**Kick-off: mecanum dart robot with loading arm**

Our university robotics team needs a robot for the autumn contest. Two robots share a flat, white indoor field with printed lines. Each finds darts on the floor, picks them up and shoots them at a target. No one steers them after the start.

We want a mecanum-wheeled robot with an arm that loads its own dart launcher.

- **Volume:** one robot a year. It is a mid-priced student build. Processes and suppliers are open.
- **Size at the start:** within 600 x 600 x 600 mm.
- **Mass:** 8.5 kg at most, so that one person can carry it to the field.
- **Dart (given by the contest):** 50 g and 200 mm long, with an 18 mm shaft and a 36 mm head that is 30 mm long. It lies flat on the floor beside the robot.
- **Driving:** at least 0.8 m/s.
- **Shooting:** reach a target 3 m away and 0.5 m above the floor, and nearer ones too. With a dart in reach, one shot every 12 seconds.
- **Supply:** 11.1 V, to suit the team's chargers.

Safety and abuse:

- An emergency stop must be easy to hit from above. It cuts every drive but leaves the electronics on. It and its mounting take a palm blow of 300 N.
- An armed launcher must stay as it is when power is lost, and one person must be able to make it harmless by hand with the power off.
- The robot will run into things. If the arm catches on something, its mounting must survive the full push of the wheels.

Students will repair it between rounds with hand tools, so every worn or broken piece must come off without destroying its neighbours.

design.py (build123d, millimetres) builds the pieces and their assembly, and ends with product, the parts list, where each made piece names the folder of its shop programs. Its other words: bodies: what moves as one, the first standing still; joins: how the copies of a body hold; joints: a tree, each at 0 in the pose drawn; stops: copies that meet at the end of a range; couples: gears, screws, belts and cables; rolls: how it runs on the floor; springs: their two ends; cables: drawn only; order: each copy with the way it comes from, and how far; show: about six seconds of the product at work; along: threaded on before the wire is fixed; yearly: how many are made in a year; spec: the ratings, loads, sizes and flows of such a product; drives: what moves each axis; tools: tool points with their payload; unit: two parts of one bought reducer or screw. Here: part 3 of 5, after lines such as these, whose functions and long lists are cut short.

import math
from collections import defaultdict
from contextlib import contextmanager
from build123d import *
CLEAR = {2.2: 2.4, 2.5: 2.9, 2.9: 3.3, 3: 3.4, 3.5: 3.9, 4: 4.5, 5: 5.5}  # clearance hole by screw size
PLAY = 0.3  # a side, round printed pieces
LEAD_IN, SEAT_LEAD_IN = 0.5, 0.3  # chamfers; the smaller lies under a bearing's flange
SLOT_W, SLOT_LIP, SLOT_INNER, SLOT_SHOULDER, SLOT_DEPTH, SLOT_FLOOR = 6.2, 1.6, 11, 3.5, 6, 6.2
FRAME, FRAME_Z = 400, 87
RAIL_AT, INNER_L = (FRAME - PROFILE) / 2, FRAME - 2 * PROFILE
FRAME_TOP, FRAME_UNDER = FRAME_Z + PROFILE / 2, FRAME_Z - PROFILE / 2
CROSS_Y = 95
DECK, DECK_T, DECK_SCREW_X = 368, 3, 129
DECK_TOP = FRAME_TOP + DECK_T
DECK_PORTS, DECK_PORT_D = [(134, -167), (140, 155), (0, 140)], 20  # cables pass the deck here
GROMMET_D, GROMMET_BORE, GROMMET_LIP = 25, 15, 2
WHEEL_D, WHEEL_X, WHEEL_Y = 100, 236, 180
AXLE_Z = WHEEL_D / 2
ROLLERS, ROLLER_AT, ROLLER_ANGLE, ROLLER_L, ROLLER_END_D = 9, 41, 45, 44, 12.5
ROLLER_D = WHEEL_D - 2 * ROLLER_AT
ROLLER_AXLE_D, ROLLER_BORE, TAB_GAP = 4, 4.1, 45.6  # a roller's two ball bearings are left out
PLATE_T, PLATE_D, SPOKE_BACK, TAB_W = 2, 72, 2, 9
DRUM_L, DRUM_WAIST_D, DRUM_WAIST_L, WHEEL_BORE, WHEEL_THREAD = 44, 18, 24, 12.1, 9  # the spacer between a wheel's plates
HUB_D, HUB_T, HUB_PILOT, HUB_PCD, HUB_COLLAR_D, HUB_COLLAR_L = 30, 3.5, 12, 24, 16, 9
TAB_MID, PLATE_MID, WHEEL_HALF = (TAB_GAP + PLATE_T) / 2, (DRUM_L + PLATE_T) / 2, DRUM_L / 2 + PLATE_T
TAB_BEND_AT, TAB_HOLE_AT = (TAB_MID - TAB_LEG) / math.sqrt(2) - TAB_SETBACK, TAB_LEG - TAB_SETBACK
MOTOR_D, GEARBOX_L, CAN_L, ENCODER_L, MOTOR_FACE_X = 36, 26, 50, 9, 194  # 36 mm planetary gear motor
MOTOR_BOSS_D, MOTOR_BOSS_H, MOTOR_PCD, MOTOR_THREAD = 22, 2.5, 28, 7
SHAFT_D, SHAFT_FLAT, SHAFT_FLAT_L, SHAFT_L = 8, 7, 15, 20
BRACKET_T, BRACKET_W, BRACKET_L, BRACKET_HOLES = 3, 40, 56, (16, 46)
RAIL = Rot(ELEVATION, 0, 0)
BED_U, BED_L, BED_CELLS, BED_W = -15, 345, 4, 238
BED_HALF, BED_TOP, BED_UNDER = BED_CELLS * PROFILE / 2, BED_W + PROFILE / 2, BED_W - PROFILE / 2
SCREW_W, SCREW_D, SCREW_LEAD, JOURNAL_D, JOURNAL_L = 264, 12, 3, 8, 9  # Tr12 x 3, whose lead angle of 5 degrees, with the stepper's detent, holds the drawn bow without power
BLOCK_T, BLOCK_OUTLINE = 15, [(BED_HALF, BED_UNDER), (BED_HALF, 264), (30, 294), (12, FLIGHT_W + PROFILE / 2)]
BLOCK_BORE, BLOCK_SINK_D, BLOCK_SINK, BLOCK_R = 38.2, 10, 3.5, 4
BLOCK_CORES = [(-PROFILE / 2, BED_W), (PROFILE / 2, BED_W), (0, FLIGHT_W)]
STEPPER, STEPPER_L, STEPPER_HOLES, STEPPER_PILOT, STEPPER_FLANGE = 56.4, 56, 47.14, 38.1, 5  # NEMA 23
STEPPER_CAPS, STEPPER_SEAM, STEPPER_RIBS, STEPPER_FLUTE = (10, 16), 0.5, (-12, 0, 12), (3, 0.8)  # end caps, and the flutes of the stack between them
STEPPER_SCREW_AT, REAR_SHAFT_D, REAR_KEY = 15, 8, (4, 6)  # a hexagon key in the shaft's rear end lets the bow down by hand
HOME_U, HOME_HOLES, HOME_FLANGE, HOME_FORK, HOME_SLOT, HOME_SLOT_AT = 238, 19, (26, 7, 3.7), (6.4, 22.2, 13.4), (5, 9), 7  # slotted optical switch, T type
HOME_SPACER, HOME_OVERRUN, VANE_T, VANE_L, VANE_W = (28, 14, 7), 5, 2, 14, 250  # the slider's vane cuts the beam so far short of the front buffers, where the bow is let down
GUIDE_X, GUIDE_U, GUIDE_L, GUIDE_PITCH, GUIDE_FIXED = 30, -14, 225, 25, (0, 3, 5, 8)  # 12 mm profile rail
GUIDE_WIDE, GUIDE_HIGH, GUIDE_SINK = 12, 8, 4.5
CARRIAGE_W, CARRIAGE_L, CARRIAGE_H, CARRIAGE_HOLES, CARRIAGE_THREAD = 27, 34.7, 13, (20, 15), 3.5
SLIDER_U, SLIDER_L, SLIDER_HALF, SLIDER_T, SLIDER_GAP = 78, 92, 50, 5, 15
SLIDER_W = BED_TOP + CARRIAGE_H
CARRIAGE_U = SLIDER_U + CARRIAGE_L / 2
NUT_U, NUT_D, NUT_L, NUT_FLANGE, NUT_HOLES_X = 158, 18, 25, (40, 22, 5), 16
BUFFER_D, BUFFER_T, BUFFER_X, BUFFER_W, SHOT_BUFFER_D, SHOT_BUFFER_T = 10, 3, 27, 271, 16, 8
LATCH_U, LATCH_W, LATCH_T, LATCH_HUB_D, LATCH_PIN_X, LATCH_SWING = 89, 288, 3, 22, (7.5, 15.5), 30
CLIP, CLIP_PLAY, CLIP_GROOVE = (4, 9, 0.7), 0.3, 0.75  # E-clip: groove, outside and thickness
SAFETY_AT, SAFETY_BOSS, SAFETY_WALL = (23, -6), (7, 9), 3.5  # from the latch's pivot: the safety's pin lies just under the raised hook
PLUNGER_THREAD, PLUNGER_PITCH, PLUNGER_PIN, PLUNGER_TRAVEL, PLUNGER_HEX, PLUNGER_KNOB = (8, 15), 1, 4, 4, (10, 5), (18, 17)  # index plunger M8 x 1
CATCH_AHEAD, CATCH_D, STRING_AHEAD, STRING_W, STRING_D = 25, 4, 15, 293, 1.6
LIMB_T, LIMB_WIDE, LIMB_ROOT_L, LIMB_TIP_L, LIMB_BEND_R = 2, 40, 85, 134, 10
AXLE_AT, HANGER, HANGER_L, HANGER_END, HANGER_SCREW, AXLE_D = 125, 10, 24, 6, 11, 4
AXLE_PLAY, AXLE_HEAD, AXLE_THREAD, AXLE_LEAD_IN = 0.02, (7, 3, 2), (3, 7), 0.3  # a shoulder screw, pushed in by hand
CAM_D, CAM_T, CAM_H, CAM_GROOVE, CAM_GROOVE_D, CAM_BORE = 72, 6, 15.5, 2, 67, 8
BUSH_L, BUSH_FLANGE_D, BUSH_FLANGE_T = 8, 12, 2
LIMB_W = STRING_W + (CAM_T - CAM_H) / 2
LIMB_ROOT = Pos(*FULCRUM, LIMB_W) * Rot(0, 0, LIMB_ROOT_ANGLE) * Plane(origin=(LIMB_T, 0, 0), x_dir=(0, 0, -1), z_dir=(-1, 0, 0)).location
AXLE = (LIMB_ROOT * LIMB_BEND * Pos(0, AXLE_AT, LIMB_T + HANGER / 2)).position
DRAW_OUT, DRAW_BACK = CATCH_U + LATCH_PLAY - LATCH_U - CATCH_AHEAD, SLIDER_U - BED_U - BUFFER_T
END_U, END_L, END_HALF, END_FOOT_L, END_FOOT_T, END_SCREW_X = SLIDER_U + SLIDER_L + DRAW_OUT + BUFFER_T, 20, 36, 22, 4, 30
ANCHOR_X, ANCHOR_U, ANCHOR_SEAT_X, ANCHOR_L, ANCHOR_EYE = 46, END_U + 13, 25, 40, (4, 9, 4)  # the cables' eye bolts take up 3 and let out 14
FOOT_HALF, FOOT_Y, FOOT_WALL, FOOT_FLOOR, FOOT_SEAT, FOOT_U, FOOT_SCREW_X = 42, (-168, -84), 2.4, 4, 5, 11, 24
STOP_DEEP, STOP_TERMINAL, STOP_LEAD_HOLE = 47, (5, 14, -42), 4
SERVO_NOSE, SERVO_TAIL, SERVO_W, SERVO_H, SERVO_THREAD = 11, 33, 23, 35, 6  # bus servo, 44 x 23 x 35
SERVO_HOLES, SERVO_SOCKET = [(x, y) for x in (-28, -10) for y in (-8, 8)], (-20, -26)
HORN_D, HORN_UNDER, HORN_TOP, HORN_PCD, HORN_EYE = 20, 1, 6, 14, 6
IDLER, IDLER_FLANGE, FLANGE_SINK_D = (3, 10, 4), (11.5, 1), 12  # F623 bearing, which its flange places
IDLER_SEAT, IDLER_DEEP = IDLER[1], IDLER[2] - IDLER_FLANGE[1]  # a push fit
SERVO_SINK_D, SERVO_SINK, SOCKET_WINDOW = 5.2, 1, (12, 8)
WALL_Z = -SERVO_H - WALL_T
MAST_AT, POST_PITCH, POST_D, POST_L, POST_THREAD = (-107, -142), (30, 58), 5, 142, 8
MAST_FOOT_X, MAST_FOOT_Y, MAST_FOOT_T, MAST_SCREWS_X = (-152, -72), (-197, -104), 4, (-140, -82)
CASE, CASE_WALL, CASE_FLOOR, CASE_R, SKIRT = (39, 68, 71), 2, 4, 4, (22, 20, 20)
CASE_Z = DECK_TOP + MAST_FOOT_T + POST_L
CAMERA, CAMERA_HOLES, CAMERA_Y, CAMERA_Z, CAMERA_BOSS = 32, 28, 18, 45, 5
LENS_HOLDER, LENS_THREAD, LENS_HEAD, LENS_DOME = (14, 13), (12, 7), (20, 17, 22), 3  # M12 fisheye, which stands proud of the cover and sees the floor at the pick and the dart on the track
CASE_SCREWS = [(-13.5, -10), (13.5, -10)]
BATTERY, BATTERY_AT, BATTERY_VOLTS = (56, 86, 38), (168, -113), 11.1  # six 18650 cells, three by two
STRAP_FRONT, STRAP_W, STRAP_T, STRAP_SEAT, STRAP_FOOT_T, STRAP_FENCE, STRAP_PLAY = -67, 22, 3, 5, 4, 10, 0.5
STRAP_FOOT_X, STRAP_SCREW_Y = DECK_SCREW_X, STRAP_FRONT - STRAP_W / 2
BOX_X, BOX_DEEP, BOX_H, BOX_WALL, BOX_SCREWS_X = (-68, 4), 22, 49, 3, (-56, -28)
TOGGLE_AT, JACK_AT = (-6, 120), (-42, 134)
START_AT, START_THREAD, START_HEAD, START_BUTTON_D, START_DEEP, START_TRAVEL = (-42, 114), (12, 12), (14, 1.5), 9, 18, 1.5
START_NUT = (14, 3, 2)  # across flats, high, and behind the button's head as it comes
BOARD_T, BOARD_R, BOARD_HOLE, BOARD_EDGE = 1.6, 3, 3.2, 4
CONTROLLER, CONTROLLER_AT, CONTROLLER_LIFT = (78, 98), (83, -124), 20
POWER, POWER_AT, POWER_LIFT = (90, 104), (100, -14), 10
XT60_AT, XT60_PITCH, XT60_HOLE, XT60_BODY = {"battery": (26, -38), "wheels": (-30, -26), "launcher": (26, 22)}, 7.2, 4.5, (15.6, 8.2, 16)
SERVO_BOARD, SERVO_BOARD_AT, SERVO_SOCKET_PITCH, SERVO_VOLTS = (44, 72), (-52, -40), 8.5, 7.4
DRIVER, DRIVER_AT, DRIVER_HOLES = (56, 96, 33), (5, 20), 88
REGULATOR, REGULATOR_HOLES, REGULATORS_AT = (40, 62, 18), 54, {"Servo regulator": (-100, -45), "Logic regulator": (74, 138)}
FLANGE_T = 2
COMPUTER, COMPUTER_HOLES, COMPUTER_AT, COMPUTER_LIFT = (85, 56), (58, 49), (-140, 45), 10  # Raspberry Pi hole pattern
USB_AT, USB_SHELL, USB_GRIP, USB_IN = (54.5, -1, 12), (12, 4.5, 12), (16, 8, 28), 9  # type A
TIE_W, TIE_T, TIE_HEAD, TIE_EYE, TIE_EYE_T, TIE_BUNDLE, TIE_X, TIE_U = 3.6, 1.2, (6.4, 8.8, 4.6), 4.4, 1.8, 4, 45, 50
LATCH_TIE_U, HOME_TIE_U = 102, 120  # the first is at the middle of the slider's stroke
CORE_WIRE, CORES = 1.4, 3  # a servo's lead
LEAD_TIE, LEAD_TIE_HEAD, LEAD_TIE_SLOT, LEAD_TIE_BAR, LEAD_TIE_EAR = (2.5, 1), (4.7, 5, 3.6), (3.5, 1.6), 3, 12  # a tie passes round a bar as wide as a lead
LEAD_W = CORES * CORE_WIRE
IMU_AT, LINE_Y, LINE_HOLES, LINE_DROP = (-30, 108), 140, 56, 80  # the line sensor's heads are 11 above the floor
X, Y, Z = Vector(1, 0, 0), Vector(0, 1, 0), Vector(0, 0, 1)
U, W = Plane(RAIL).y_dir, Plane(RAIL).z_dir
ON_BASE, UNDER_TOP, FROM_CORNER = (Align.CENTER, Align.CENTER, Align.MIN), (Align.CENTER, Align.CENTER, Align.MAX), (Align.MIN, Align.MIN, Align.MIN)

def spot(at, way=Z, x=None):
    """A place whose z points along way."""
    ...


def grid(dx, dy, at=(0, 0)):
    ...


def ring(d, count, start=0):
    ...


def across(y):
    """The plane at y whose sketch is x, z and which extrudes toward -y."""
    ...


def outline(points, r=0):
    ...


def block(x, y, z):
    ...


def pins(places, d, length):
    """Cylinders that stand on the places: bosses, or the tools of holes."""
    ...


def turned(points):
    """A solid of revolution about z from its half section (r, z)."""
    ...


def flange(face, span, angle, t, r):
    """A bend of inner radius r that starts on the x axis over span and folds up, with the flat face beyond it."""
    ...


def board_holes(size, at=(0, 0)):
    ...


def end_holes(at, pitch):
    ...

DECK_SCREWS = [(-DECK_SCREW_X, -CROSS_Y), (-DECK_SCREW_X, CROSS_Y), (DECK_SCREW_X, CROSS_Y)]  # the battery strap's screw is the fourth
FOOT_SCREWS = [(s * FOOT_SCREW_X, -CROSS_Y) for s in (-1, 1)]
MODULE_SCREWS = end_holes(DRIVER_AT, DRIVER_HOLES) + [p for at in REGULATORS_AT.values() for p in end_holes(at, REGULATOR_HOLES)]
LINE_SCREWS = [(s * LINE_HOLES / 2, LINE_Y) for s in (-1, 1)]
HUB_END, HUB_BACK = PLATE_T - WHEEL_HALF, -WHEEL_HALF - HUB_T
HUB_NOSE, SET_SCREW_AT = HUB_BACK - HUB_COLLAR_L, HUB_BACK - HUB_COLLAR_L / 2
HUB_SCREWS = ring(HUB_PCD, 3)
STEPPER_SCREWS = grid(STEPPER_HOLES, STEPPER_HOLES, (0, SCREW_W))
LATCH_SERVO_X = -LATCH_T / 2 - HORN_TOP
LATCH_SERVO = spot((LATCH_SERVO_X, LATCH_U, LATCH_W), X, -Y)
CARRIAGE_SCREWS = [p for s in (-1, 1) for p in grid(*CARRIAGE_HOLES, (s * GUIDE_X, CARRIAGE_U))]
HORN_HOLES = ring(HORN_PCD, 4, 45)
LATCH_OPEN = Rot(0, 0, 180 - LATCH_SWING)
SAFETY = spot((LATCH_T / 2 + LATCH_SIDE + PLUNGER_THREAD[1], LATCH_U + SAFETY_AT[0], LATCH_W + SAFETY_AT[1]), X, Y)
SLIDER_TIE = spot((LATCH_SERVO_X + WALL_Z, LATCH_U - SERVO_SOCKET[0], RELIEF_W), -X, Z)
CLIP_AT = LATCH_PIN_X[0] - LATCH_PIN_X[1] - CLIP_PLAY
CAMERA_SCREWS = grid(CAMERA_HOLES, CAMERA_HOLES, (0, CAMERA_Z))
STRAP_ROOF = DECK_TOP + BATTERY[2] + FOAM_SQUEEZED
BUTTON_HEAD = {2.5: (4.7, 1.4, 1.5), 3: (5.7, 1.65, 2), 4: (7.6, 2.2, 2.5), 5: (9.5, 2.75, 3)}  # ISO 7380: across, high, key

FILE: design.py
CAP_HEAD = {3: (5.5, 3, 2.5), 4: (7, 4, 3), 5: (8.5, 5, 4)}  # ISO 4762
SUNK_HEAD = {3: (6.72, 1.86, 2)}  # ISO 10642
PAN_HEAD = {2.2: (4.2, 1.8, 1.5), 2.9: (5.5, 2.4, 2), 3.5: (6.6, 2.9, 2.5)}
LOCK_NUT = {3: (5.5, 2.4, 4), 4: (7, 3.2, 5), 5: (8, 4.7, 6.2)}  # ISO 10511: across flats, hexagon, high
THIN_NUT = {4: (7, 2.2), 8: (13, 4)}  # ISO 4035


def make_screw(kind, d, length):
    head, high, key = {"Button": BUTTON_HEAD, "Cap": CAP_HEAD, "Tapping": PAN_HEAD}[kind][d]
    point, tip = (0.8 * d, 0.1 * d) if kind == "Tapping" else (0.12 * d, 0.38 * d)
    with BuildPart() as screw:
        with BuildSketch(Plane.XZ):
            with BuildLine():
                rim = {"Button": 0.15, "Cap": 0.9, "Tapping": 0.55}[kind] * high
                crown = {"Button": 0.4, "Cap": 0.9, "Tapping": 0.65}[kind] * head / 2
                Polyline((crown, high), (0, high), (0, -length), (tip, -length), (d / 2, point - length), (d / 2, 0), (head / 2, 0), (head / 2, rim))
                SagittaArc((head / 2, rim), (crown, high), -0.1 * (high - rim))
            make_face()
        revolve(axis=Axis.Z)
        with BuildSketch(Plane.XY.offset(high)):
            if kind == "Tapping":
                Rectangle(1.4 * key, 0.35 * key)
                Rectangle(0.35 * key, 1.4 * key)
            else:
                RegularPolygon(key / 2, 6, major_radius=False)
        extrude(amount=-0.55 * high, mode=Mode.SUBTRACT)
    return screw.part


def make_sunk_screw(d, length):
    head, high, key = SUNK_HEAD[d]
    with BuildPart() as screw:
        add(turned([(0, -length), (0.4 * d, -length), (d / 2, 0.1 * d - length), (d / 2, -high), (head / 2, 0), (0, 0)]))
        with BuildSketch():
            RegularPolygon(key / 2, 6, major_radius=False)
        extrude(amount=-0.7 * high, mode=Mode.SUBTRACT)
    return screw.part


def make_axle():
    """A shoulder screw; the shoulder ends on z = 0."""
    (head, high, key), (d, length), r = AXLE_HEAD, AXLE_THREAD, (AXLE_D - AXLE_PLAY) / 2
    with BuildPart() as screw:
        add(turned([(0, -length), (0.4 * d, -length), (d / 2, 0.1 * d - length), (d / 2, 0), (r, 0), (r, LIMB_WIDE), (head / 2, LIMB_WIDE), (head / 2, LIMB_WIDE + high), (0, LIMB_WIDE + high)]))
        chamfer(screw.edges().group_by(Axis.Z)[-1], 0.3)
        with BuildSketch(Plane.XY.offset(LIMB_WIDE + high)):
            RegularPolygon(key / 2, 6, major_radius=False)
        extrude(amount=-high / 2, mode=Mode.SUBTRACT)
    return screw.part


def make_eye_bolt():
    """The eye's middle is the origin, its hole runs along y and the shank points to -z."""
    bore, outside, wide = ANCHOR_EYE
    with BuildPart() as bolt:
        with BuildSketch(Plane.XZ):
            Circle(outside / 2)
            Circle(bore / 2, mode=Mode.SUBTRACT)
        extrude(amount=wide / 2 + 0.25, both=True)
        fillet(bolt.edges().filter_by(GeomType.CIRCLE), 1)
        add(pins([(0, 0, -ANCHOR_L)], wide, ANCHOR_L - (bore + outside) / 4))
    return bolt.part


def make_set_screw():
    with BuildPart() as screw:
        add(turned([(0, -5), (1.5, -5), (2, -4.5), (2, 0), (0, 0)]))
        with BuildSketch():
            RegularPolygon(1, 6, major_radius=False)
        extrude(amount=-2, mode=Mode.SUBTRACT)
    return screw.part


def make_hexagon(d, flats, high, collar=0):
    """A nut or a standoff; a lock nut's collar rises to the height collar."""
    with BuildPart() as nut:
        with BuildSketch():
            RegularPolygon(flats / 2, 6, major_radius=False)
        extrude(amount=high)
        if collar:
            with Locations((0, 0, high)):
                Cone(0.47 * flats, 0.4 * flats, collar - high, align=ON_BASE)
        Hole(d / 2)
    return nut.part


def make_slot_nut(d):
    """Hammer nut for slot 6; its shoulders bear on z = 0, the slot runs along x."""
    long, wide, thick, neck, bevel = 10, 5.8, 3.1, 1.3, 1.7
    with BuildPart() as nut:
        with BuildSketch(Plane.YZ):
            add(outline([(-long / 2, 0), (-long / 2, bevel - thick), (bevel - long / 2, -thick), (long / 2 - bevel, -thick), (long / 2, bevel - thick), (long / 2, 0)]))
        extrude(amount=wide / 2, both=True)
        for size, amount, mode in ((long, -thick, Mode.INTERSECT), (wide, neck, Mode.ADD)):
            with BuildSketch() as plan:
                Rectangle(wide, size)
                fillet([v for v in plan.vertices() if v.X * v.Y > 0], 0.45 * wide)
            extrude(amount=amount, mode=mode)
        Hole(d / 2)
    return nut.part


def make_sleeve(bore, outside, length):
    with BuildPart() as sleeve:
        Cylinder(outside / 2, length, align=ON_BASE)
        Hole(bore / 2)
    return sleeve.part


def make_bush():
    """Its flange lies on z = 0."""
    bore, low = AXLE_D / 2 + 0.01, BUSH_FLANGE_T - BUSH_L
    return turned([(bore, low), (CAM_BORE / 2, low), (CAM_BORE / 2, 0), (BUSH_FLANGE_D / 2, 0), (BUSH_FLANGE_D / 2, BUSH_FLANGE_T), (bore, BUSH_FLANGE_T)])


def make_bearing(size, outer):
    bore, outside, wide = size
    race = bore + 0.32 * (outside - bore)
    return make_sleeve(race + 0.4, outside, wide) if outer else make_sleeve(bore, race, wide)


def make_flanged_ring():
    """The outer ring of a flanged bearing; the flange is at the top."""
    with BuildPart() as outer:
        add(make_bearing(IDLER, True))
        with Locations((0, 0, IDLER_DEEP)):
            add(make_sleeve(IDLER[1], *IDLER_FLANGE))
    return outer.part


def make_clip():
    """An E-clip, which opens toward +x."""
    groove, outside, thick = CLIP
    with BuildPart() as clip:
        with BuildSketch():
            Circle(outside / 2)
            Circle(groove / 2, mode=Mode.SUBTRACT)
            add(outline([(0, -0.42 * groove), (0.5 * groove, -0.42 * groove), (outside / 2, -0.55 * groove), (outside / 2, 0.55 * groove), (0.5 * groove, 0.42 * groove), (0, 0.42 * groove)]), mode=Mode.SUBTRACT)
        extrude(amount=thick)
    return clip.part


def make_plunger_body():
    """Index plunger; its hexagon seats on z = 0."""
    with BuildPart() as body:
        Cylinder(PLUNGER_THREAD[0] / 2, PLUNGER_THREAD[1], align=UNDER_TOP)
        chamfer(body.edges().group_by(Axis.Z)[0], 0.6 * PLUNGER_PITCH)
        add(make_hexagon(PLUNGER_PIN, *PLUNGER_HEX))
        Hole(PLUNGER_PIN / 2 + 0.03)
    return body.part


def make_plunger_knob():
    """Knob and pin, with the pin out."""
    low, tip, r, high = PLUNGER_HEX[1] + PLAY, -PLUNGER_THREAD[1] - PLUNGER_TRAVEL, PLUNGER_KNOB[0] / 2, PLUNGER_KNOB[1]
    with BuildPart() as knob:
        add(pins([(0, 0, tip)], PLUNGER_PIN, low - tip))
        chamfer(knob.edges().group_by(Axis.Z)[0], SEAT_LEAD_IN)
        with BuildSketch(Plane.XZ):
            with BuildLine():
                neck = Spline((0.62 * r, low), (0.94 * r, low + 0.55 * high), tangents=((-0.1, 1), (1, 0.9)))
                rim = ThreePointArc(neck @ 1, (r, low + 0.65 * high), (0.93 * r, low + 0.76 * high))
                crown = Spline(rim @ 1, (0, low + high), tangents=((-0.6, 0.5), (-1, 0)))
                Polyline(crown @ 1, (0, low), neck @ 0)
            make_face()
        revolve(axis=Axis.Z)
    return knob.part


def make_dowel(d, length):
    with BuildPart() as dowel:
        Cylinder(d / 2, length, align=ON_BASE)
        chamfer(dowel.edges().filter_by(GeomType.CIRCLE), 0.1 * d)
    return dowel.part


def make_buffer(d, high):
    return turned([(0, -high), (0.42 * d, -high), (d / 2, 0), (0, 0)])


def make_grommet():
    with BuildPart() as grommet:
        add(pins([(0, 0, 0), (0, 0, -DECK_T - GROMMET_LIP)], GROMMET_D, GROMMET_LIP))
        fillet(grommet.edges().filter_by(GeomType.CIRCLE), 0.4 * GROMMET_LIP)
        add(pins([(0, 0, -DECK_T)], DECK_PORT_D, DECK_T))
        Hole(GROMMET_BORE / 2)
    return grommet.part


TIE_LOOP = Pos(0, -TIE_EYE - TIE_HEAD[2] - TIE_BUNDLE / 2, (TIE_BUNDLE + TIE_T + TIE_HEAD[0]) / 2)


def make_cable_tie():
    """Its screw eye lies on z = 0; the leads run along x through the loop."""
    long, wide, high = TIE_HEAD
    with BuildPart() as tie:
        Cylinder(TIE_EYE, TIE_EYE_T, align=ON_BASE)
        add(block((-0.7 * TIE_EYE, 0.7 * TIE_EYE), (-TIE_EYE, 0), (0, TIE_EYE_T)))
        Hole(TIE_EYE / 2)
        add(block((-wide / 2, wide / 2), (-TIE_EYE - high, -TIE_EYE), (0, long)))
        with BuildSketch(Plane(TIE_LOOP * Plane.YZ.location)):
            for r, mode in ((TIE_BUNDLE / 2 + TIE_T, Mode.ADD), (TIE_BUNDLE / 2, Mode.SUBTRACT)):
                Circle(r, mode=mode)
                Rectangle(r, r, align=(Align.MIN, Align.MAX), mode=mode)
        extrude(amount=TIE_W / 2, both=True)
    return tie.part


def make_lead_tie(leads):
    """Drawn tight round its bar and the leads that lie on it, one above another."""
    wide, thick = LEAD_TIE
    with BuildPart() as tie:
        with BuildSketch(Plane.YZ):
            with Locations((0, (leads * CORE_WIRE - LEAD_TIE_BAR) / 2)):
                RectangleRounded(LEAD_W + 2 * thick, leads * CORE_WIRE + LEAD_TIE_BAR + 2 * thick, thick)
                Rectangle(LEAD_W, leads * CORE_WIRE + LEAD_TIE_BAR, mode=Mode.SUBTRACT)
        extrude(amount=wide / 2, both=True)
        with BuildSketch(Plane.XY.offset(leads * CORE_WIRE)):
            RectangleRounded(*LEAD_TIE_HEAD[:2], 1)
        extrude(amount=LEAD_TIE_HEAD[2])
        with Locations((0, 0, leads * CORE_WIRE + LEAD_TIE_HEAD[2])):
            Box(wide + 2 * PLAY, 2 * thick, LEAD_TIE_HEAD[2] - thick, align=UNDER_TOP, mode=Mode.SUBTRACT)  # slot of the ratchet
    return tie.part


def wheel_plate():
    """A disc with a bent tab for each roller."""
    inner, outer = ROLLER_AT - TAB_W / 2, ROLLER_AT + TAB_W / 2
    with BuildSketch() as spoke:
        add(outline([(HUB_D, -SPOKE_BACK), (outer, -SPOKE_BACK), (outer, TAB_BEND_AT), (inner, TAB_BEND_AT), (inner, TAB_BEND_AT - PLATE_T), (HUB_D, TAB_BEND_AT - PLATE_T)]))
        fillet(spoke.vertices().group_by(Axis.Y)[0].sort_by(Axis.X)[-1], 3)
    with BuildSketch() as tab:
        with Locations((ROLLER_AT, 0)):
            Rectangle(TAB_W, TAB_HOLE_AT, align=(Align.CENTER, Align.MIN))
        with Locations((ROLLER_AT, TAB_HOLE_AT)):
            Circle(TAB_W / 2)
    bent = Pos(0, TAB_BEND_AT) * flange(tab.sketch, (inner, outer), ROLLER_ANGLE, PLATE_T, PLATE_T)
    with BuildPart() as plate:
        with BuildSketch():
            Circle(PLATE_D / 2)
            with PolarLocations(0, ROLLERS):
                add(spoke.sketch)
        extrude(amount=PLATE_T)
        with PolarLocations(0, ROLLERS):
            add(bent)
    return plate.part


def roller_seats(hand):
    return [Rot(0, 0, 360 * k / ROLLERS) * Pos(ROLLER_AT, 0, 0) * Rot(hand * ROLLER_ANGLE, 0, 0) for k in range(ROLLERS)]


def make_wheel_frame(hand=1):
    """The fixed part of a mecanum wheel: two plates on a drum, and the rollers' axles with their heads and nuts."""
    drum, waist, reach = HUB_D / 2, DRUM_WAIST_D / 2, TAB_GAP / 2 + PLATE_T
    side = [(0, DRUM_L / 2), (drum, DRUM_L / 2), (drum, DRUM_WAIST_L / 2), (waist, DRUM_WAIST_L / 2)]
    plate, head = Pos(0, 0, -WHEEL_HALF) * wheel_plate(), make_screw("Button", 3, PLATE_T)
    axle = [Pos(0, 0, reach) * make_screw("Cap", 3, TAB_GAP + 2 * PLATE_T + 5), spot((0, 0, -reach), -Z) * make_hexagon(3, *LOCK_NUT[3]), pins([(0, 0, -TAB_GAP / 2)], ROLLER_AXLE_D, TAB_GAP)]
    with BuildPart() as frame:
        add(turned(side + [(r, -z) for r, z in side[::-1]]))
        with Locations(Rot(0, 0, 0), Rot(180, 0, 0)):
            add(plate)
        with Locations(*roller_seats(1)):
            add(axle)
        with Locations(*[(x, y, WHEEL_HALF) for x, y in HUB_SCREWS]):
            add(head)
        Hole(WHEEL_BORE / 2)
        add(pins([(x, y, -WHEEL_HALF) for x, y in HUB_SCREWS], 3, WHEEL_THREAD), mode=Mode.SUBTRACT)
        if hand < 0:
            mirror(about=Plane.XZ, mode=Mode.REPLACE)
    return frame.part


def make_roller():
    """A barrel whose outline keeps the wheel round as it rolls."""
    end, bore = ROLLER_L / 2, ROLLER_BORE / 2
    with BuildPart() as roller:
        with BuildSketch(Plane.XZ):
            with BuildLine():
                crown = ThreePointArc((ROLLER_END_D / 2, -end), (ROLLER_D / 2, 0), (ROLLER_END_D / 2, end))
                Polyline(crown @ 1, (bore, end), (bore, -end), crown @ 0)
            make_face()
        revolve(axis=Axis.Z)
        Cylinder(bore + 1.5, TAB_GAP - 2 * PLAY)  # the bearings' rings stand out of the rubber
        Hole(bore)
    return roller.part


def make_gearbox():
    with BuildPart() as box:
        add(pins([(0, 0, -GEARBOX_L)], MOTOR_D, GEARBOX_L))
        chamfer(box.edges().filter_by(GeomType.CIRCLE), 0.4)
        add(pins([(0, 0, 0)], MOTOR_BOSS_D, MOTOR_BOSS_H))
        with Locations(*ring(MOTOR_PCD, 4, 45)):
            Hole(3 / 2, MOTOR_THREAD)
        Hole(SHAFT_D / 2 + 0.1, MOTOR_THREAD)
    return box.part


MOTOR_PLUG = (0, 7, -GEARBOX_L - CAN_L - ENCODER_L)

def make_wheel_motor():
    end = -GEARBOX_L - CAN_L
    with BuildPart() as motor:
        add(pins([(0, 0, end)], MOTOR_D - 0.2, CAN_L))
        add(pins([(0, 0, end - ENCODER_L)], MOTOR_D - 2, ENCODER_L))  # encoder under its cap
        fillet(motor.edges().group_by(Axis.Z)[0], 1.5)
        with Locations(MOTOR_PLUG):
            Box(13, 4, 8, mode=Mode.SUBTRACT)  # six-way socket
    return motor.part


def make_motor_shaft():
    with BuildPart() as shaft:
        add(pins([(0, 0, -MOTOR_THREAD)], SHAFT_D, SHAFT_L + MOTOR_THREAD))
        chamfer(shaft.edges().group_by(Axis.Z)[-1], 0.4)
        add(block((-SHAFT_D, SHAFT_D), (SHAFT_FLAT - SHAFT_D / 2, SHAFT_D), (SHAFT_L - SHAFT_FLAT_L, SHAFT_L)), mode=Mode.SUBTRACT)
    return shaft.part


def make_stepper():
    holes = grid(STEPPER_HOLES, STEPPER_HOLES)
    with BuildPart() as motor:
        with BuildSketch():
            RectangleRounded(STEPPER, STEPPER, 4)
        extrude(amount=-STEPPER_L)
        for x, y in holes:  # the corners are cut back for the screws
            add(block((x - math.copysign(5, x), 1.3 * x), (y - math.copysign(5, y), 1.3 * y), (-STEPPER_L, -STEPPER_FLANGE)), mode=Mode.SUBTRACT)
        front, rear = -STEPPER_CAPS[0], STEPPER_CAPS[1] - STEPPER_L
        for side in (Rot(0, 0, 90 * k) * Pos(STEPPER / 2, 0) for k in range(4)):
            add([side * block((-STEPPER_SEAM, 0), (-STEPPER / 2, STEPPER / 2), (z, z + STEPPER_SEAM)) for z in (front, rear - STEPPER_SEAM)], mode=Mode.SUBTRACT)
            add([side * block((-STEPPER_FLUTE[1], 0), (y - STEPPER_FLUTE[0] / 2, y + STEPPER_FLUTE[0] / 2), (rear, front)) for y in STEPPER_RIBS], mode=Mode.SUBTRACT)
        heads = [spot((x, y, CAP_HEAD[3][1] - STEPPER_L), -Z) for x, y in grid(2 * STEPPER_SCREW_AT, 2 * STEPPER_SCREW_AT)]
        add(pins(heads, CAP_HEAD[3][0] + 1, CAP_HEAD[3][1]), mode=Mode.SUBTRACT)
        with Locations(*heads):  # the rear cap's screws
            add(make_screw("Cap", 3, STEPPER_CAPS[1]))
        add(pins([(0, 0, 0)], STEPPER_PILOT, 1.6))
        with Locations(*holes):
            Hole(5.2 / 2)
        Hole(SCREW_D / 2 + 0.1, 12)
        Hole(REAR_SHAFT_D / 2 + 0.1)
        add(block((STEPPER / 2, STEPPER / 2 + 6), (-8, 8), (2 - STEPPER_L, 14 - STEPPER_L)))  # socket
    return motor.part


def make_lead_screw():
    """The stepper's own shaft, which ends flush with the motor's back."""
    shoulder, rear = END_U - 1 - BED_U + BLOCK_T, REAR_SHAFT_D / 2
    with BuildPart() as shaft:
        add(turned([(0, -STEPPER_L), (rear, -STEPPER_L), (rear, -12), (SCREW_D / 2, -12), (SCREW_D / 2, shoulder), (JOURNAL_D / 2, shoulder), (JOURNAL_D / 2, shoulder + JOURNAL_L - LEAD_IN),
                    (JOURNAL_D / 2 - LEAD_IN, shoulder + JOURNAL_L), (0, shoulder + JOURNAL_L)]))
        with BuildSketch(Plane.XY.offset(-STEPPER_L)):
            RegularPolygon(REAR_KEY[0] / 2, 6, major_radius=False)
        extrude(amount=REAR_KEY[1], mode=Mode.SUBTRACT)
    return shaft.part


def make_lead_nut():
    with BuildPart() as nut:
        with BuildSketch():
            Circle(NUT_FLANGE[0] / 2)
            Rectangle(*NUT_FLANGE[:2], mode=Mode.INTERSECT)
            with GridLocations(2 * NUT_HOLES_X, 0, 2, 1):
                Circle(CLEAR[3.5] / 2, mode=Mode.SUBTRACT)
        extrude(amount=NUT_FLANGE[2])
        add(pins([(0, 0, -NUT_L)], NUT_D, NUT_L))
        Hole(SCREW_D / 2 + 0.1)
    return nut.part


def make_home_switch():
    """Its flange lies on z = 0, and the fork opens toward +y."""
    low = -HOME_FLANGE[1] / 2
    with BuildPart() as switch:
        with BuildSketch():
            RectangleRounded(*HOME_FLANGE[:2], 2)
            with GridLocations(HOME_HOLES, 0, 2, 1):
                Circle(CLEAR[3] / 2, mode=Mode.SUBTRACT)
        extrude(amount=HOME_FLANGE[2])
        add(block((-HOME_FORK[0] / 2, HOME_FORK[0] / 2), (low, low + HOME_FORK[1]), (0, HOME_FORK[2])))
        with Locations((0, low + HOME_FORK[1], HOME_SLOT_AT)):
            Box(HOME_FORK[0], 2 * HOME_SLOT[1], HOME_SLOT[0], mode=Mode.SUBTRACT)
        with Locations((0, low, HOME_SLOT_AT)):
            Box(4, 6, 10, mode=Mode.SUBTRACT)  # socket
    return switch.part


GUIDE_HOLES = [GUIDE_PITCH * (k + 0.5) for k in range(GUIDE_L // GUIDE_PITCH)]


def guide_section(gap):
    half, groove = GUIDE_WIDE / 2 + gap, (4.5, 6.5)
    side = [(half, 0), (half, groove[0] + gap), (half - 1, groove[0] + gap), (half - 1, groove[1] - gap), (half, groove[1] - gap), (half, GUIDE_HIGH + gap)]
    return outline(side + [(-x, z) for x, z in side[::-1]])


def make_guide_rail():
    with BuildPart() as rail:
        with BuildSketch(across(GUIDE_L)):
            add(guide_section(0))
        extrude(amount=GUIDE_L)
        with Locations(*[(0, y, GUIDE_HIGH) for y in GUIDE_HOLES]):
            CounterBoreHole(3.5 / 2, 3, GUIDE_SINK)
    return rail.part


def make_guide_carriage():
    with BuildPart() as carriage:
        add(block((-CARRIAGE_W / 2, CARRIAGE_W / 2), (-CARRIAGE_L / 2, CARRIAGE_L / 2), (3, CARRIAGE_H)))
        with BuildSketch(Plane.XZ):
            add(guide_section(0.05))
        extrude(amount=CARRIAGE_L, both=True, mode=Mode.SUBTRACT)
        add(pins([spot((x, y, CARRIAGE_H), -Z) for x, y in grid(*CARRIAGE_HOLES)], 3, CARRIAGE_THREAD), mode=Mode.SUBTRACT)
    return carriage.part


def make_servo_case():
    with BuildPart() as case:
        add(block((-SERVO_TAIL, SERVO_NOSE), (-SERVO_W / 2, SERVO_W / 2), (-SERVO_H, 0)))
        fillet(case.edges().filter_by(Axis.Z), 2)
        for z in (-10, 5 - SERVO_H):  # seams of lid and floor
            with BuildSketch(Plane.XY.offset(z)):
                with Locations(((SERVO_NOSE - SERVO_TAIL) / 2, 0)):
                    Rectangle(SERVO_NOSE + SERVO_TAIL + 2, SERVO_W + 2)
                    RectangleRounded(SERVO_NOSE + SERVO_TAIL - 0.6, SERVO_W - 0.6, 1.7, mode=Mode.SUBTRACT)
            extrude(amount=0.3, mode=Mode.SUBTRACT)
        Hole(4.1, 5)
        add(pins([(x, y, -SERVO_H) for x, y in SERVO_HOLES], 2.5, SERVO_THREAD), mode=Mode.SUBTRACT)
        add(pins([(0, 0, -SERVO_H)], 3, SERVO_THREAD + 2), mode=Mode.SUBTRACT)
        with Locations(*[(SERVO_SOCKET[0], s * SERVO_W / 2, SERVO_SOCKET[1]) for s in (-1, 1)]):
            Box(9, 8, 5, mode=Mode.SUBTRACT)  # bus sockets, in and out
    return case.part


def make_servo_horn():
    with BuildPart() as horn:
        add(turned([(0, -5), (4, -5), (4, HORN_UNDER), (HORN_D / 2, HORN_UNDER), (HORN_D / 2, HORN_TOP), (HORN_EYE / 2, HORN_TOP), (HORN_EYE / 2, HORN_TOP - 2), (0, HORN_TOP - 2)]))
        add(pins([(x, y, HORN_UNDER) for x, y in HORN_HOLES], 2.5, HORN_TOP - HORN_UNDER), mode=Mode.SUBTRACT)
    return horn.part


STOP_THREAD, STOP_RISE, STOP_TRAVEL = (22, 13), 39, 5


def make_stop_body():
    with BuildPart() as body:
        add(pins([(0, 0, 0)], 29.5, 11))
        fillet(body.edges().group_by(Axis.Z)[-1], 1.2)
        add(pins([(0, 0, -STOP_THREAD[1])], *STOP_THREAD))
        add(pins([(0, 0, 11 - STOP_TRAVEL - 1)], 18.3, STOP_TRAVEL + 1), mode=Mode.SUBTRACT)
    return body.part


def make_stop_head():
    with BuildPart() as head:
        add(pins([(0, 0, STOP_RISE - 19)], 40, 19))
        fillet(head.edges().group_by(Axis.Z)[-1], 9.5)
        fillet(head.edges().group_by(Axis.Z)[0], 1.5)
        add(pins([(0, 0, 10)], 18, 12))
    return head.part


def make_stop_contacts():
    top, (x, y, z) = -STOP_THREAD[1], STOP_TERMINAL
    with BuildPart() as contacts:
        add(block((-14.75, 14.75), (-14.75, 14.75), (top - 6, top)))
        fillet(contacts.edges().filter_by(Axis.Z), 2)
        add(block((-x, x), (-19, 19), (-STOP_DEEP, top - 6)))
        with Locations(*[spot((x, s * y, z), X) for s in (-1, 1)]):
            Hole(2, 3)  # terminals
    return contacts.part


def make_toggle():
    """Miniature toggle switch; the panel's face is z = 0."""
    with BuildPart() as switch:
        add(block((-6.5, 6.5), (-4, 4), (-13, -BOX_WALL)))
        add(pins([(0, 0, -BOX_WALL)], 6, 8))
        add(pins([Pos(0, 0, 4) * Rot(0, 7, 0)], 3, 10.7))
        with Locations(*[(x, 0, -15.5) for x in (-4.5, 0, 4.5)]):
            Box(1, 0.8, 5)
    return switch.part


def make_start_body():
    """Panel push button; the panel's face is z = 0."""
    with BuildPart() as body:
        add(pins([(0, 0, 0)], *START_HEAD))
        chamfer(body.edges().sort_by(Axis.Z)[-1], 0.8)
        add(pins([(0, 0, -START_THREAD[1])], *START_THREAD))
        add(pins([(0, 0, -START_DEEP)], START_THREAD[0] - 2, START_DEEP))
        with Locations(*[(x, 0, -START_DEEP - 2.5) for x in (-2.5, 2.5)]):
            Box(0.5, 2.2, 5)
        add(pins([(0, 0, -1 - START_TRAVEL)], START_BUTTON_D + 0.2, START_DEEP), mode=Mode.SUBTRACT)
    return body.part


def make_start_cap():
    with BuildPart() as cap:
        add(pins([(0, 0, -1)], START_BUTTON_D, START_HEAD[1] + 1.3))
        fillet(cap.edges().sort_by(Axis.Z)[-1], 0.25)
    return cap.part


def make_start_nut():
    with BuildPart() as nut:
        with Locations((0, 0, -START_NUT[2] - START_NUT[1])):
            add(make_hexagon(START_THREAD[0] + 0.08, *START_NUT[:2]))
    return nut.part


def make_jack():
    with BuildPart() as jack:
        add(turned([(0, -13), (3.25, -13), (3.25, -8), (4, -8), (4, 0), (5, 0), (5, 2), (2.8, 2), (2.8, -7), (1, -7), (1, 0), (0, 0)]))
    return jack.part


def make_battery():
    with BuildPart() as pack:
        Box(*BATTERY, align=ON_BASE)
        fillet(pack.edges().filter_by(Axis.Y), 8)
        fillet(pack.faces().filter_by(Axis.Y).edges(), 3)
    return pack.part


def make_module(size, holes):
    """A finned power module on a flange, with a low step for the terminals along its +x side."""
    wide, long, high = size
    with BuildPart() as module:
        Box(wide, long, FLANGE_T, align=ON_BASE)
        Box(wide, holes - 10, high, align=ON_BASE)
        with Locations(*[(x, 0, high) for x in range(6 - wide // 2, wide // 2 - 12, 6)]):
            Box(3, long, 10, mode=Mode.SUBTRACT)
        with Locations((wide / 2, 0, high)):
            Box(18, long, high, mode=Mode.SUBTRACT)
        with Locations(*end_holes((0, 0), holes)):
            Hole(CLEAR[3] / 2)
    return module.part


def make_computer():
    """Single-board computer about the middle of its holes, with its sockets toward +x."""
    start = -COMPUTER_HOLES[0] / 2 - 3.5
    end = start + COMPUTER[0]
    with BuildPart() as board:
        add(block((start, end), (-COMPUTER[1] / 2, COMPUTER[1] / 2), (0, BOARD_T)))
        fillet(board.edges().filter_by(Axis.Z), BOARD_R)
        with Locations(*grid(*COMPUTER_HOLES)):
            Hole(2.7 / 2)
        for y in (-19, -1, 18):
            add(block((end - 17, end + 2), (y - 7.5, y + 7.5), (BOARD_T, 17)))
        add(block((-25, 25), (22, 27), (BOARD_T, 10)))
        add(block((-12, 4), (-4, 12), (BOARD_T, 9)))
        with Locations(spot(USB_AT, X, Y)):
            Box(USB_SHELL[0] + 0.2, USB_SHELL[1] - 0.04, 2 * USB_IN, mode=Mode.SUBTRACT)  # tight for the socket's spring fingers
    return board.part


def make_usb_plug():
    """The socket's mouth is z = 0."""
    with BuildPart() as plug:
        with Locations((0, 0, -USB_IN)):
            Box(*USB_SHELL, align=ON_BASE)
        with BuildSketch(Plane.XY.offset(USB_SHELL[2] - USB_IN)):
            RectangleRounded(*USB_GRIP[:2], 2)
        extrude(amount=USB_GRIP[2] - 8)
        add(pins([(0, 0, USB_SHELL[2] - USB_IN)], 6, USB_GRIP[2]))  # strain relief
    return plug.part


def make_camera():
    with BuildPart() as camera:
        Box(CAMERA, CAMERA, BOARD_T, align=ON_BASE)
        with Locations(*grid(CAMERA_HOLES, CAMERA_HOLES)):
            Hole(CLEAR[2.2] / 2)
        Box(17, 17, 7, align=ON_BASE)
        Cylinder(LENS_HOLDER[0] / 2, LENS_HOLDER[1], align=ON_BASE)
        add(pins([spot((0, 0, LENS_HOLDER[1]), -Z)], LENS_THREAD[0], LENS_THREAD[1] + 1), mode=Mode.SUBTRACT)
        add(block((-5, 5), (-2, 2), (-4, 0)))
    return camera.part


LENS_FOOT = LENS_HOLDER[1] - LENS_THREAD[1]


def make_lens():
    """Its heights count from the back of the camera's board."""
    barrel, (head, neck, rim) = LENS_THREAD[0] / 2, LENS_HEAD
    with BuildPart() as lens:
        with BuildSketch(Plane.XZ):
            with BuildLine():
                side = Polyline((0, rim + LENS_DOME), (0, LENS_FOOT), (barrel, LENS_FOOT), (barrel, neck), (head / 2, neck), (head / 2, rim), (head / 2 - 1, rim))
                TangentArc(side @ 0, side @ 1, tangent=X)
            make_face()
        revolve(axis=Axis.Z)
    return lens.part


def make_line_sensor():
    with BuildPart() as bar:
        Box(100, 22, BOARD_T, align=ON_BASE)
        with GridLocations(LINE_HOLES, 0, 2, 1):
            Hole(BOARD_HOLE / 2)
        with Locations((0, 7, -2)):
            with GridLocations(12, 0, 8, 1):
                Box(8, 5, 4)
        add(block((-6, 6), (-3, 3), (BOARD_T, 8)))
    return bar.part


def make_inertial_sensor():
    with BuildPart() as sensor:
        Box(26, 26, 8, align=ON_BASE)
        fillet(sensor.edges().filter_by(Axis.Z), 2)
    return sensor.part


def xt60_face(inset=0):
    x, y, c = XT60_BODY[0] / 2 - inset, XT60_BODY[1] / 2 - inset, 2.5 - inset / 2
    return outline([(-x, -y), (x - c, -y), (x, c - y), (x, y - c), (x - c, y), (-x, y)])


XT60_DEEP, XT60_GRIP, XT60_WALL = 8, 8, 0.9


def xt60_pins():
    return pins([(s * XT60_PITCH / 2, 0, -3) for s in (-1, 1)], XT60_HOLE - 0.2, 3)


def make_xt60_male(on_board):
    """The shrouded half: on the board it opens upward, on a lead downward."""
    with BuildPart() as male:
        extrude(xt60_face(), amount=XT60_BODY[2])
        with BuildSketch(Plane.XY.offset(XT60_BODY[2] - XT60_DEEP if on_board else 0)):
            add(xt60_face(XT60_WALL))
        extrude(amount=XT60_DEEP, mode=Mode.SUBTRACT)
        if on_board:
            add(xt60_pins())
    return male.part


def make_xt60_female(on_board):
    """The half with the nose, which is always the live one."""
    with BuildPart() as female:
        extrude(xt60_face(), amount=XT60_GRIP)
        extrude(xt60_face(XT60_WALL - 0.02), amount=XT60_GRIP + XT60_DEEP if on_board else -XT60_DEEP)
        if on_board:
            add(xt60_pins())
    return female.part


# ================================================================ where each copy goes, in the order of assembly
# Set screws and the screws of motors, hubs, horns, idlers and axle hangers get medium thread locker; glued seats get retaining compound.
PLACES, BODIES, JOINS, JOINTS, SPRINGS, STEPS = defaultdict(list), defaultdict(list, chassis=[]), [], [], [], [[]]
SCREWS = {}


def xyz(v):
    return [round(c, 4) for c in v]


def axis_of(place):
    return Plane(place).z_dir


def lay(name, place, body="chassis"):
    PLACES[name].append(place)
    BODIES[body].append(copy := f"{name}-{len(PLACES[name])}")
    return copy


def put(copies, way=None, travel=60, **how):
    STEPS[-1].append({"put": copies, **({"from": xyz(way), "travel": travel} if way is not None else {}), **how})
    return copies


def fit(name, place, body="chassis", way=None, travel=60):
    """Lays one copy, which comes along way or else from its own +z."""
    return put([lay(name, place, body)], axis_of(place) if way is None else way, travel)[0]


def fit_all(name, places, body="chassis", way=None, travel=60):
    places = list(places)
    return put([lay(name, place, body) for place in places], axis_of(places[0]) if way is None else way, travel)


@contextmanager
def bench(name):
    """What is laid inside is built aside, and put in as @name."""
    STEPS.append([])
    yield
    steps = STEPS.pop()
    STEPS[-1].append({"group": name, "steps": steps})


def screw(kind, d, length, places, body="chassis"):
    name = f"Tapping screw {d}x{length}" if kind == "Tapping" else f"{kind} screw M{d}x{length}"
    SCREWS[name] = (kind, d, length)
    return fit_all(name, places, body, travel=length + 8)


def slot_nuts(mouths, d=5):
    """Drops a hammer nut into the slot under each place, whose x runs along the slot, and gives it its quarter turn."""
    for mouth in mouths:
        way = axis_of(mouth)
        put([lay(f"Slot nut M{d}", mouth * Pos(0, 0, -SLOT_LIP))], way, 12, turn={"at": xyz(mouth.position), "axis": xyz(way), "angle": 90})
    return mouths


def bolt_down(mouths, thick):
    """M5 screws through a thickness and right through the slot nuts; they end 1 short of the slot's floor."""
    screw("Button", 5, thick + SLOT_DEPTH - 1, [mouth * Pos(0, 0, thick) for mouth in mouths])


def joint(name, kind, on, moves, place, **more):
    JOINTS.append({"name": name, "type": kind, "on": on, "moves": moves, "at": xyz(place.position), "axis": xyz(axis_of(place)), **more})


def bearing(name, place, outer_body, inner_body, way=None):
    return put([lay(f"{name} outer ring", place, outer_body), lay(f"{name} inner ring", place, inner_body)], axis_of(place) if way is None else way, 20)


def servo(place, case_body, horn_body, way, horn=Location(), travel=60):
    return put([lay("Servo case", place, case_body), lay("Servo horn", place * horn, horn_body)], way, travel)


def servo_screws(place, body):
    screw("Button", 2.5, 8, [place * spot((x, y, WALL_Z + SERVO_SINK), -Z) for x, y in SERVO_HOLES], body)


def horn_screws(place, thick, body):
    screw("Button", 2.5, 8, [place * Pos(x, y, HORN_TOP + thick) for x, y in HORN_HOLES], body)


def lay_ties(mouths):
    fit_all("Cable tie", slot_nuts(mouths, 4), travel=20)
    screw("Button", 4, 6, [mouth * Pos(0, 0, TIE_EYE_T) for mouth in mouths])


def tie_leads(leads, seat, to, body):
    """A tie round so many servo leads."""
    JOINS.append([put([lay(LEAD_TIES[leads], seat, body)], in_place="tied")[0], to, "tie"])


LEAD_TIES = {1: "Tie on one lead", 2: "Tie on two leads", 3: "Tie on three leads", 4: "Tie on four leads"}
FRAME_TIES = {end: [spot((s * TIE_X, end * INNER_L / 2, FRAME_Z), -end * Y, end * X) for s in (-1, 1)] for end in (-1, 1)}
BED_TIE = RAIL * spot((BED_HALF, TIE_U, BED_W), X, Y)
LATCH_TIE, HOME_TIE = RAIL * spot((-BED_HALF, LATCH_TIE_U, BED_W), -X, -Y), RAIL * spot((-GUIDE_X, HOME_TIE_U, BED_UNDER), -Z, -Y)


def lay_frame():
    seat = FRAME / 2 - SLOT_DEPTH
    put([lay("Left rail", spot((-RAIL_AT, -INNER_L / 2, FRAME_Z), Y, Z))])
    fit_all("Cross rail", [spot((-INNER_L / 2, s * CROSS_Y, FRAME_Z), X, Y) for s in (-1, 1)])
    screw("Cap", 5, 25, [spot((-seat, s * CROSS_Y, FRAME_Z), -X) for s in (-1, 1)])
    fit("Side rail", spot((RAIL_AT, -INNER_L / 2, FRAME_Z), Y, -Z), way=X)
    screw("Cap", 5, 25, [spot((seat, s * CROSS_Y, FRAME_Z), X) for s in (-1, 1)])
    for end in (-1, 1):
        fit("End rail", spot((-FRAME / 2, end * RAIL_AT, FRAME_Z), X, end * Z), way=end * Y)
        screw("Cap", 5, 25, [spot((s * RAIL_AT, end * seat, FRAME_Z), end * Y) for s in (-1, 1)])
        lay_ties(FRAME_TIES[end])


CORNERS = {"rear left": (-1, -1), "rear right": (1, -1), "front left": (-1, 1), "front right": (1, 1)}
MOTORS = {corner: spot((side * MOTOR_FACE_X, end * WHEEL_Y, AXLE_Z), side * X, side * end * Z) for corner, (side, end) in CORNERS.items()}
TYRES, DRIVEN_BY = {}, {}


def lay_drive(corner):
    """Bracket, gear motor and wheel. Like hands stand diagonally opposite, so that the top rollers form an X."""
    side, end = CORNERS[corner]
    hand, body, motor = side * end, f"{corner} wheel", MOTORS[corner]
    letter = "A" if hand > 0 else "B"
    bracket = spot((side * (MOTOR_FACE_X - BRACKET_T), end * WHEEL_Y, FRAME_UNDER), -Z, side * Y)
    mouths = slot_nuts([spot((side * (MOTOR_FACE_X - BRACKET_T - x), end * RAIL_AT, FRAME_UNDER), -Z, X) for x in BRACKET_HOLES])
    fit(f"Motor bracket {letter}", bracket)
    bolt_down(mouths, BRACKET_T)
    unit = put([lay("Gearbox", motor), lay("Wheel motor", motor), lay("Motor shaft", motor, body)], path=[xyz(-side * 25 * X), xyz(-60 * Z)])
    screw("Button", 3, 8, [motor * Pos(x, y, BRACKET_T) for x, y in ring(MOTOR_PCD, 4, 45)])
    wheel = motor * Pos(0, 0, WHEEL_X - MOTOR_FACE_X)
    DRIVEN_BY[body] = [unit[0], unit[2]]
    joint(body, "hinge", "chassis", body, spot(wheel.position, -X))
    with bench(body):
        TYRES[corner] = [lay("Roller", wheel * seat, f"{corner} roller {k}") for k, seat in enumerate(roller_seats(hand), 1)]
        put([lay(f"Wheel frame {letter}", wheel, body), *TYRES[corner]])
        fit("Hub", wheel, body, -axis_of(wheel))
        screw("Button", 3, 10, [wheel * spot((x, y, HUB_BACK), -Z) for x, y in HUB_SCREWS], body)
    put([f"@{body}"], side * X)
    fit("Set screw M4x5", wheel * spot((0, SHAFT_FLAT - SHAFT_D / 2 + 5, SET_SCREW_AT), Y), body, travel=15)
    for k, seat in enumerate(roller_seats(hand), 1):
        joint(f"{corner} roller {k}", "hinge", body, f"{corner} roller {k}", wheel * seat)


def lay_board(name, at, holes, d, lift):
    """A board on four standoffs."""
    standoffs = [Pos(x, y, DECK_TOP) for x, y in holes]
    fit_all(f"Standoff M{d}x{lift}", standoffs)
    screw("Button", d, 6, [spot((x, y, FRAME_TOP), -Z) for x, y in holes])
    board = fit(name, Pos(*at, DECK_TOP + lift))
    screw("Button", d, 6, [place * Pos(0, 0, lift + BOARD_T) for place in standoffs])
    return board


def lay_deck():
    mouths = slot_nuts([spot((x, y, FRAME_TOP), Z, X) for x, y in DECK_SCREWS + FOOT_SCREWS + [(STRAP_FOOT_X, -CROSS_Y)]])
    with bench("deck"):
        deck = put([lay("Deck", Pos(0, 0, FRAME_TOP))])[0]
        grommets = fit_all("Grommet", [Pos(x, y, DECK_TOP) for x, y in DECK_PORTS], travel=15)  # each is folded to go in, and springs open in its hole
        JOINS.extend([grommet, deck, "snap"] for grommet in grommets)
        for name, at in {"Stepper driver": DRIVER_AT, **REGULATORS_AT}.items():
            fit(name, Pos(*at, DECK_TOP))
        screw("Button", 3, 10, [Pos(x, y, DECK_TOP + FLANGE_T) for x, y in MODULE_SCREWS])
        fit_all("Lock nut M3", [spot((x, y, FRAME_TOP), -Z) for x, y in MODULE_SCREWS])
        JOINS.append([fit("Inertial sensor", Pos(*IMU_AT, DECK_TOP)), deck, "glue"])  # by its foam tape
        lay_board("Vision computer", COMPUTER_AT, grid(*COMPUTER_HOLES, COMPUTER_AT), 2.5, COMPUTER_LIFT)
        power = lay_board("Power board", POWER_AT, board_holes(POWER, POWER_AT), 3, POWER_LIFT)
        for name, place in XT60S.items():
            XT60_ON_BOARD[name] = fit("XT60 socket" if name == "battery" else "XT60 outlet", place)
            JOINS.append([XT60_ON_BOARD[name], power, "solder"])
        lay_board("Servo board", SERVO_BOARD_AT, board_holes(SERVO_BOARD, SERVO_BOARD_AT), 3, POWER_LIFT)
        lay_board("Controller board", CONTROLLER_AT, board_holes(CONTROLLER, CONTROLLER_AT), 3, CONTROLLER_LIFT)
        fit_all(f"Standoff M3x{LINE_DROP}", [spot((x, y, FRAME_TOP), -Z) for x, y in LINE_SCREWS])
        screw("Button", 3, 8, [Pos(x, y, DECK_TOP) for x, y in LINE_SCREWS])
        fit("Line sensor", Pos(0, LINE_Y, FRAME_TOP - LINE_DROP - BOARD_T), way=-Z)
        screw("Button", 3, 6, [spot((x, y, FRAME_TOP - LINE_DROP - BOARD_T), -Z) for x, y in LINE_SCREWS])
    put(["@deck"], Z, 100)
    bolt_down(mouths[:3], DECK_T)
    fit("Rail foot", Location(), travel=150)
    bolt_down(mouths[3:5], DECK_T + FOOT_FLOOR)
    fit("Battery", Pos(*BATTERY_AT, DECK_TOP))
    side = slot_nuts([spot((FRAME / 2, STRAP_SCREW_Y, FRAME_Z), X, Y)])
    with bench("strap"):
        strap = put([lay("Battery strap", Location())])[0]
        JOINS.append([fit("Battery pad", spot((BATTERY_AT[0], STRAP_SCREW_Y - STRAP_T, STRAP_ROOF), -Z, X), travel=20), strap, "glue"])
    put(["@strap"], Z)
    bolt_down(mouths[5:], DECK_T + STRAP_FOOT_T)
    bolt_down(side, STRAP_SEAT)


XT60S = {name: Pos(POWER_AT[0] + x, POWER_AT[1] + y, DECK_TOP + POWER_LIFT + BOARD_T) for name, (x, y) in XT60_AT.items()}
XT60_ON_BOARD = {}
TOGGLE, JACK, START = (spot((x, -FRAME / 2, z), -Y, X) for x, z in (TOGGLE_AT, JACK_AT, START_AT))
USB = Pos(*COMPUTER_AT, DECK_TOP + COMPUTER_LIFT) * spot(USB_AT, X, Y)


def lay_switch_box():
    mouths = slot_nuts([spot((x, -RAIL_AT, FRAME_TOP), Z, X) for x in BOX_SCREWS_X])
    with bench("switch box"):
        put([lay("Switch box", Location())])
        fit("Main switch", TOGGLE, way=Y, travel=30)
        fit("Main switch nut", TOGGLE)
        fit("Charge socket", JACK)
        fit("Charge socket nut", JACK * spot((0, 0, -BOX_WALL), -Z))
        button = put([lay("Start button body", START), lay("Start button cap", START, "start button")], -Y)
        fit("Start button nut", START * Pos(0, 0, START_NUT[2] - BOX_WALL), way=Y)
    put(["@switch box"], Z)
    bolt_down(mouths, BOX_WALL)
    joint("start button", "slide", "chassis", "start button", START * Rot(180, 0, 0), range=[0, START_TRAVEL], holds_by=button)


CASE_AT = Pos(*MAST_AT, CASE_Z)


def lay_mast():
    mouths = slot_nuts([spot((x, -RAIL_AT, FRAME_TOP), Z, X) for x in MAST_SCREWS_X])
    posts = grid(*POST_PITCH, MAST_AT)
    with bench("mast"):
        put([lay("Mast foot", Location())])
        fit_all("Post", [Pos(x, y, DECK_TOP + MAST_FOOT_T) for x, y in posts])
        screw("Button", 3, 10, [spot((x, y, DECK_TOP), -Z) for x, y in posts])
        fit("Camera base", CASE_AT)
        screw("Button", 3, 10, [Pos(x, y, CASE_Z + CASE_FLOOR) for x, y in posts])
        fit("Camera", CASE_AT * spot((0, CAMERA_Y, CAMERA_Z), Y, X))
        screw("Tapping", 2.2, 9.5, [CASE_AT * spot((x, CAMERA_Y + BOARD_T, z), Y) for x, z in CAMERA_SCREWS])
        fit("Camera cover", CASE_AT * Pos(0, 0, CASE_FLOOR), travel=90)
        screw("Tapping", 2.9, 13, [CASE_AT * spot((x, y, 0), -Z) for x, y in CASE_SCREWS])
        fit("Lens", CASE_AT * spot((0, CAMERA_Y, CAMERA_Z), Y, X), travel=20)
    put(["@mast"], Z)
    bolt_down(mouths, DECK_T + MAST_FOOT_T)


STEPPER_AT = RAIL * spot((0, BED_U - BLOCK_T, SCREW_W), Y, X)
HOME = RAIL * spot((-BED_HALF, HOME_U, BED_W), -X, -Y)
BUFFERS = {}


def buffer(name, on, places, piece="Buffer"):
    BUFFERS[name] = fit_all(piece, places, way=-axis_of(places[0]), travel=10)
    JOINS.extend([copy, on, "glue"] for copy in BUFFERS[name])


def lay_draw_unit():
    """Bed, guides, stepper, slider and latch."""
    put([lay("Bed", RAIL * spot((0, BED_U, BED_W), Y, X))])
    for s in (-1, 1):
        mouths = slot_nuts([RAIL * spot((s * GUIDE_X, GUIDE_U + GUIDE_HOLES[k], BED_TOP), Z, Y) for k in GUIDE_FIXED], 3)
        put([lay("Guide rail", RAIL * Pos(s * GUIDE_X, GUIDE_U, BED_TOP)), lay("Guide carriage", RAIL * Pos(s * GUIDE_X, CARRIAGE_U, BED_TOP), "slider")], W)
        screw("Cap", 3, 8, [mouth * Pos(0, 0, GUIDE_HIGH - GUIDE_SINK) for mouth in mouths])
    motor_block = fit("Motor block", RAIL * spot((0, BED_U - BLOCK_T, 0), -Y, X))
    screw("Button", 5, 25, [RAIL * spot((x, BED_U - BLOCK_T + BLOCK_SINK, w), -Y) for x, w in BLOCK_CORES[:2]])
    buffer("home", motor_block, [RAIL * spot((s * BUFFER_X, BED_U, BUFFER_W), -Y) for s in (-1, 1)])
    mouths = slot_nuts([HOME * Pos(s * HOME_HOLES / 2, 0) for s in (-1, 1)], 3)
    fit("Home switch spacer", HOME, travel=20)
    fit("Home switch", HOME * Pos(0, 0, HOME_SPACER[2]), travel=20)
    screw("Cap", 3, 16, [mouth * Pos(0, 0, HOME_SPACER[2] + HOME_FLANGE[2]) for mouth in mouths])
    DRIVEN_BY["draw"] = put([lay("Stepper", STEPPER_AT), lay("Lead screw", STEPPER_AT, "screw")], -U, 320)
    screw("Cap", 5, 16, [RAIL * spot((x, BED_U - BLOCK_T - STEPPER_FLANGE, w), -Y) for x, w in STEPPER_SCREWS])
    fit("Lead nut", RAIL * spot((0, NUT_U, SCREW_W), Y, X), "slider", travel=240)
    slider = fit("Slider", RAIL, "slider")
    screw("Cap", 3, 8, [RAIL * Pos(x, u, SLIDER_W + SLIDER_T) for x, u in CARRIAGE_SCREWS], "slider")
    screw("Tapping", 3.5, 19, [RAIL * spot((s * NUT_HOLES_X, NUT_U + NUT_FLANGE[2], SCREW_W), Y) for s in (-1, 1)], "slider")
    pivot, pin, safety = RAIL * LATCH_SERVO, RAIL * LATCH_SERVO * Pos(0, 0, LATCH_PIN_X[1] - LATCH_SERVO_X), RAIL * SAFETY
    with bench("latch"):
        DRIVEN_BY["latch"] = servo(pivot, "slider", "latch", None, LATCH_OPEN)
        fit("Latch", pivot * LATCH_OPEN * Pos(0, 0, HORN_TOP), "latch")
        horn_screws(pivot * LATCH_OPEN, LATCH_T, "latch")  # tightened through the cheek, once the pin is in
    put(["@latch"], W)
    fit("Latch pin", pin, "slider", travel=30)
    fit("E-clip", pin * Pos(0, 0, CLIP_AT - (CLIP_GROOVE + CLIP[2]) / 2) * Rot(0, 0, 90), "slider", W, 20)
    servo_screws(pivot, "slider")
    fit("Thin nut M8x1", safety * spot((0, 0, -SAFETY_WALL), -Z, X), "slider", Z, 24)
    plunger = put([lay("Safety body", safety, "slider"), lay("Safety knob", safety * Pos(0, 0, PLUNGER_TRAVEL), "safety")], X, 30)
    tie_leads(1, RAIL * SLIDER_TIE, slider, "slider")
    joint("draw", "slide", "chassis", "slider", RAIL * spot((0, NUT_U, SCREW_W), Y), range=[-DRAW_BACK, DRAW_OUT])
    joint("screw", "hinge", "chassis", "screw", STEPPER_AT)
    joint("latch", "hinge", "slider", "latch", pivot, range=[0, LATCH_SWING])  # drawn with the hook down; it holds the shuttle at the end of its swing
    joint("safety", "slide", "slider", "safety", safety * Rot(180, 0, 0), range=[0, PLUNGER_TRAVEL], after={"latch": LATCH_SWING}, holds_by=plunger)  # drawn off, in its rest position


SIDES = {"right": 1, "left": -1}

LIMBS = {"right": RAIL * LIMB_ROOT, "left": RAIL * Rot(0, 180, 0) * Pos(0, 0, -2 * LIMB_W) * LIMB_ROOT}
BOW_WHEELS = {name: RAIL * Pos(s * AXLE.X, AXLE.Y, STRING_W) for name, s in SIDES.items()}
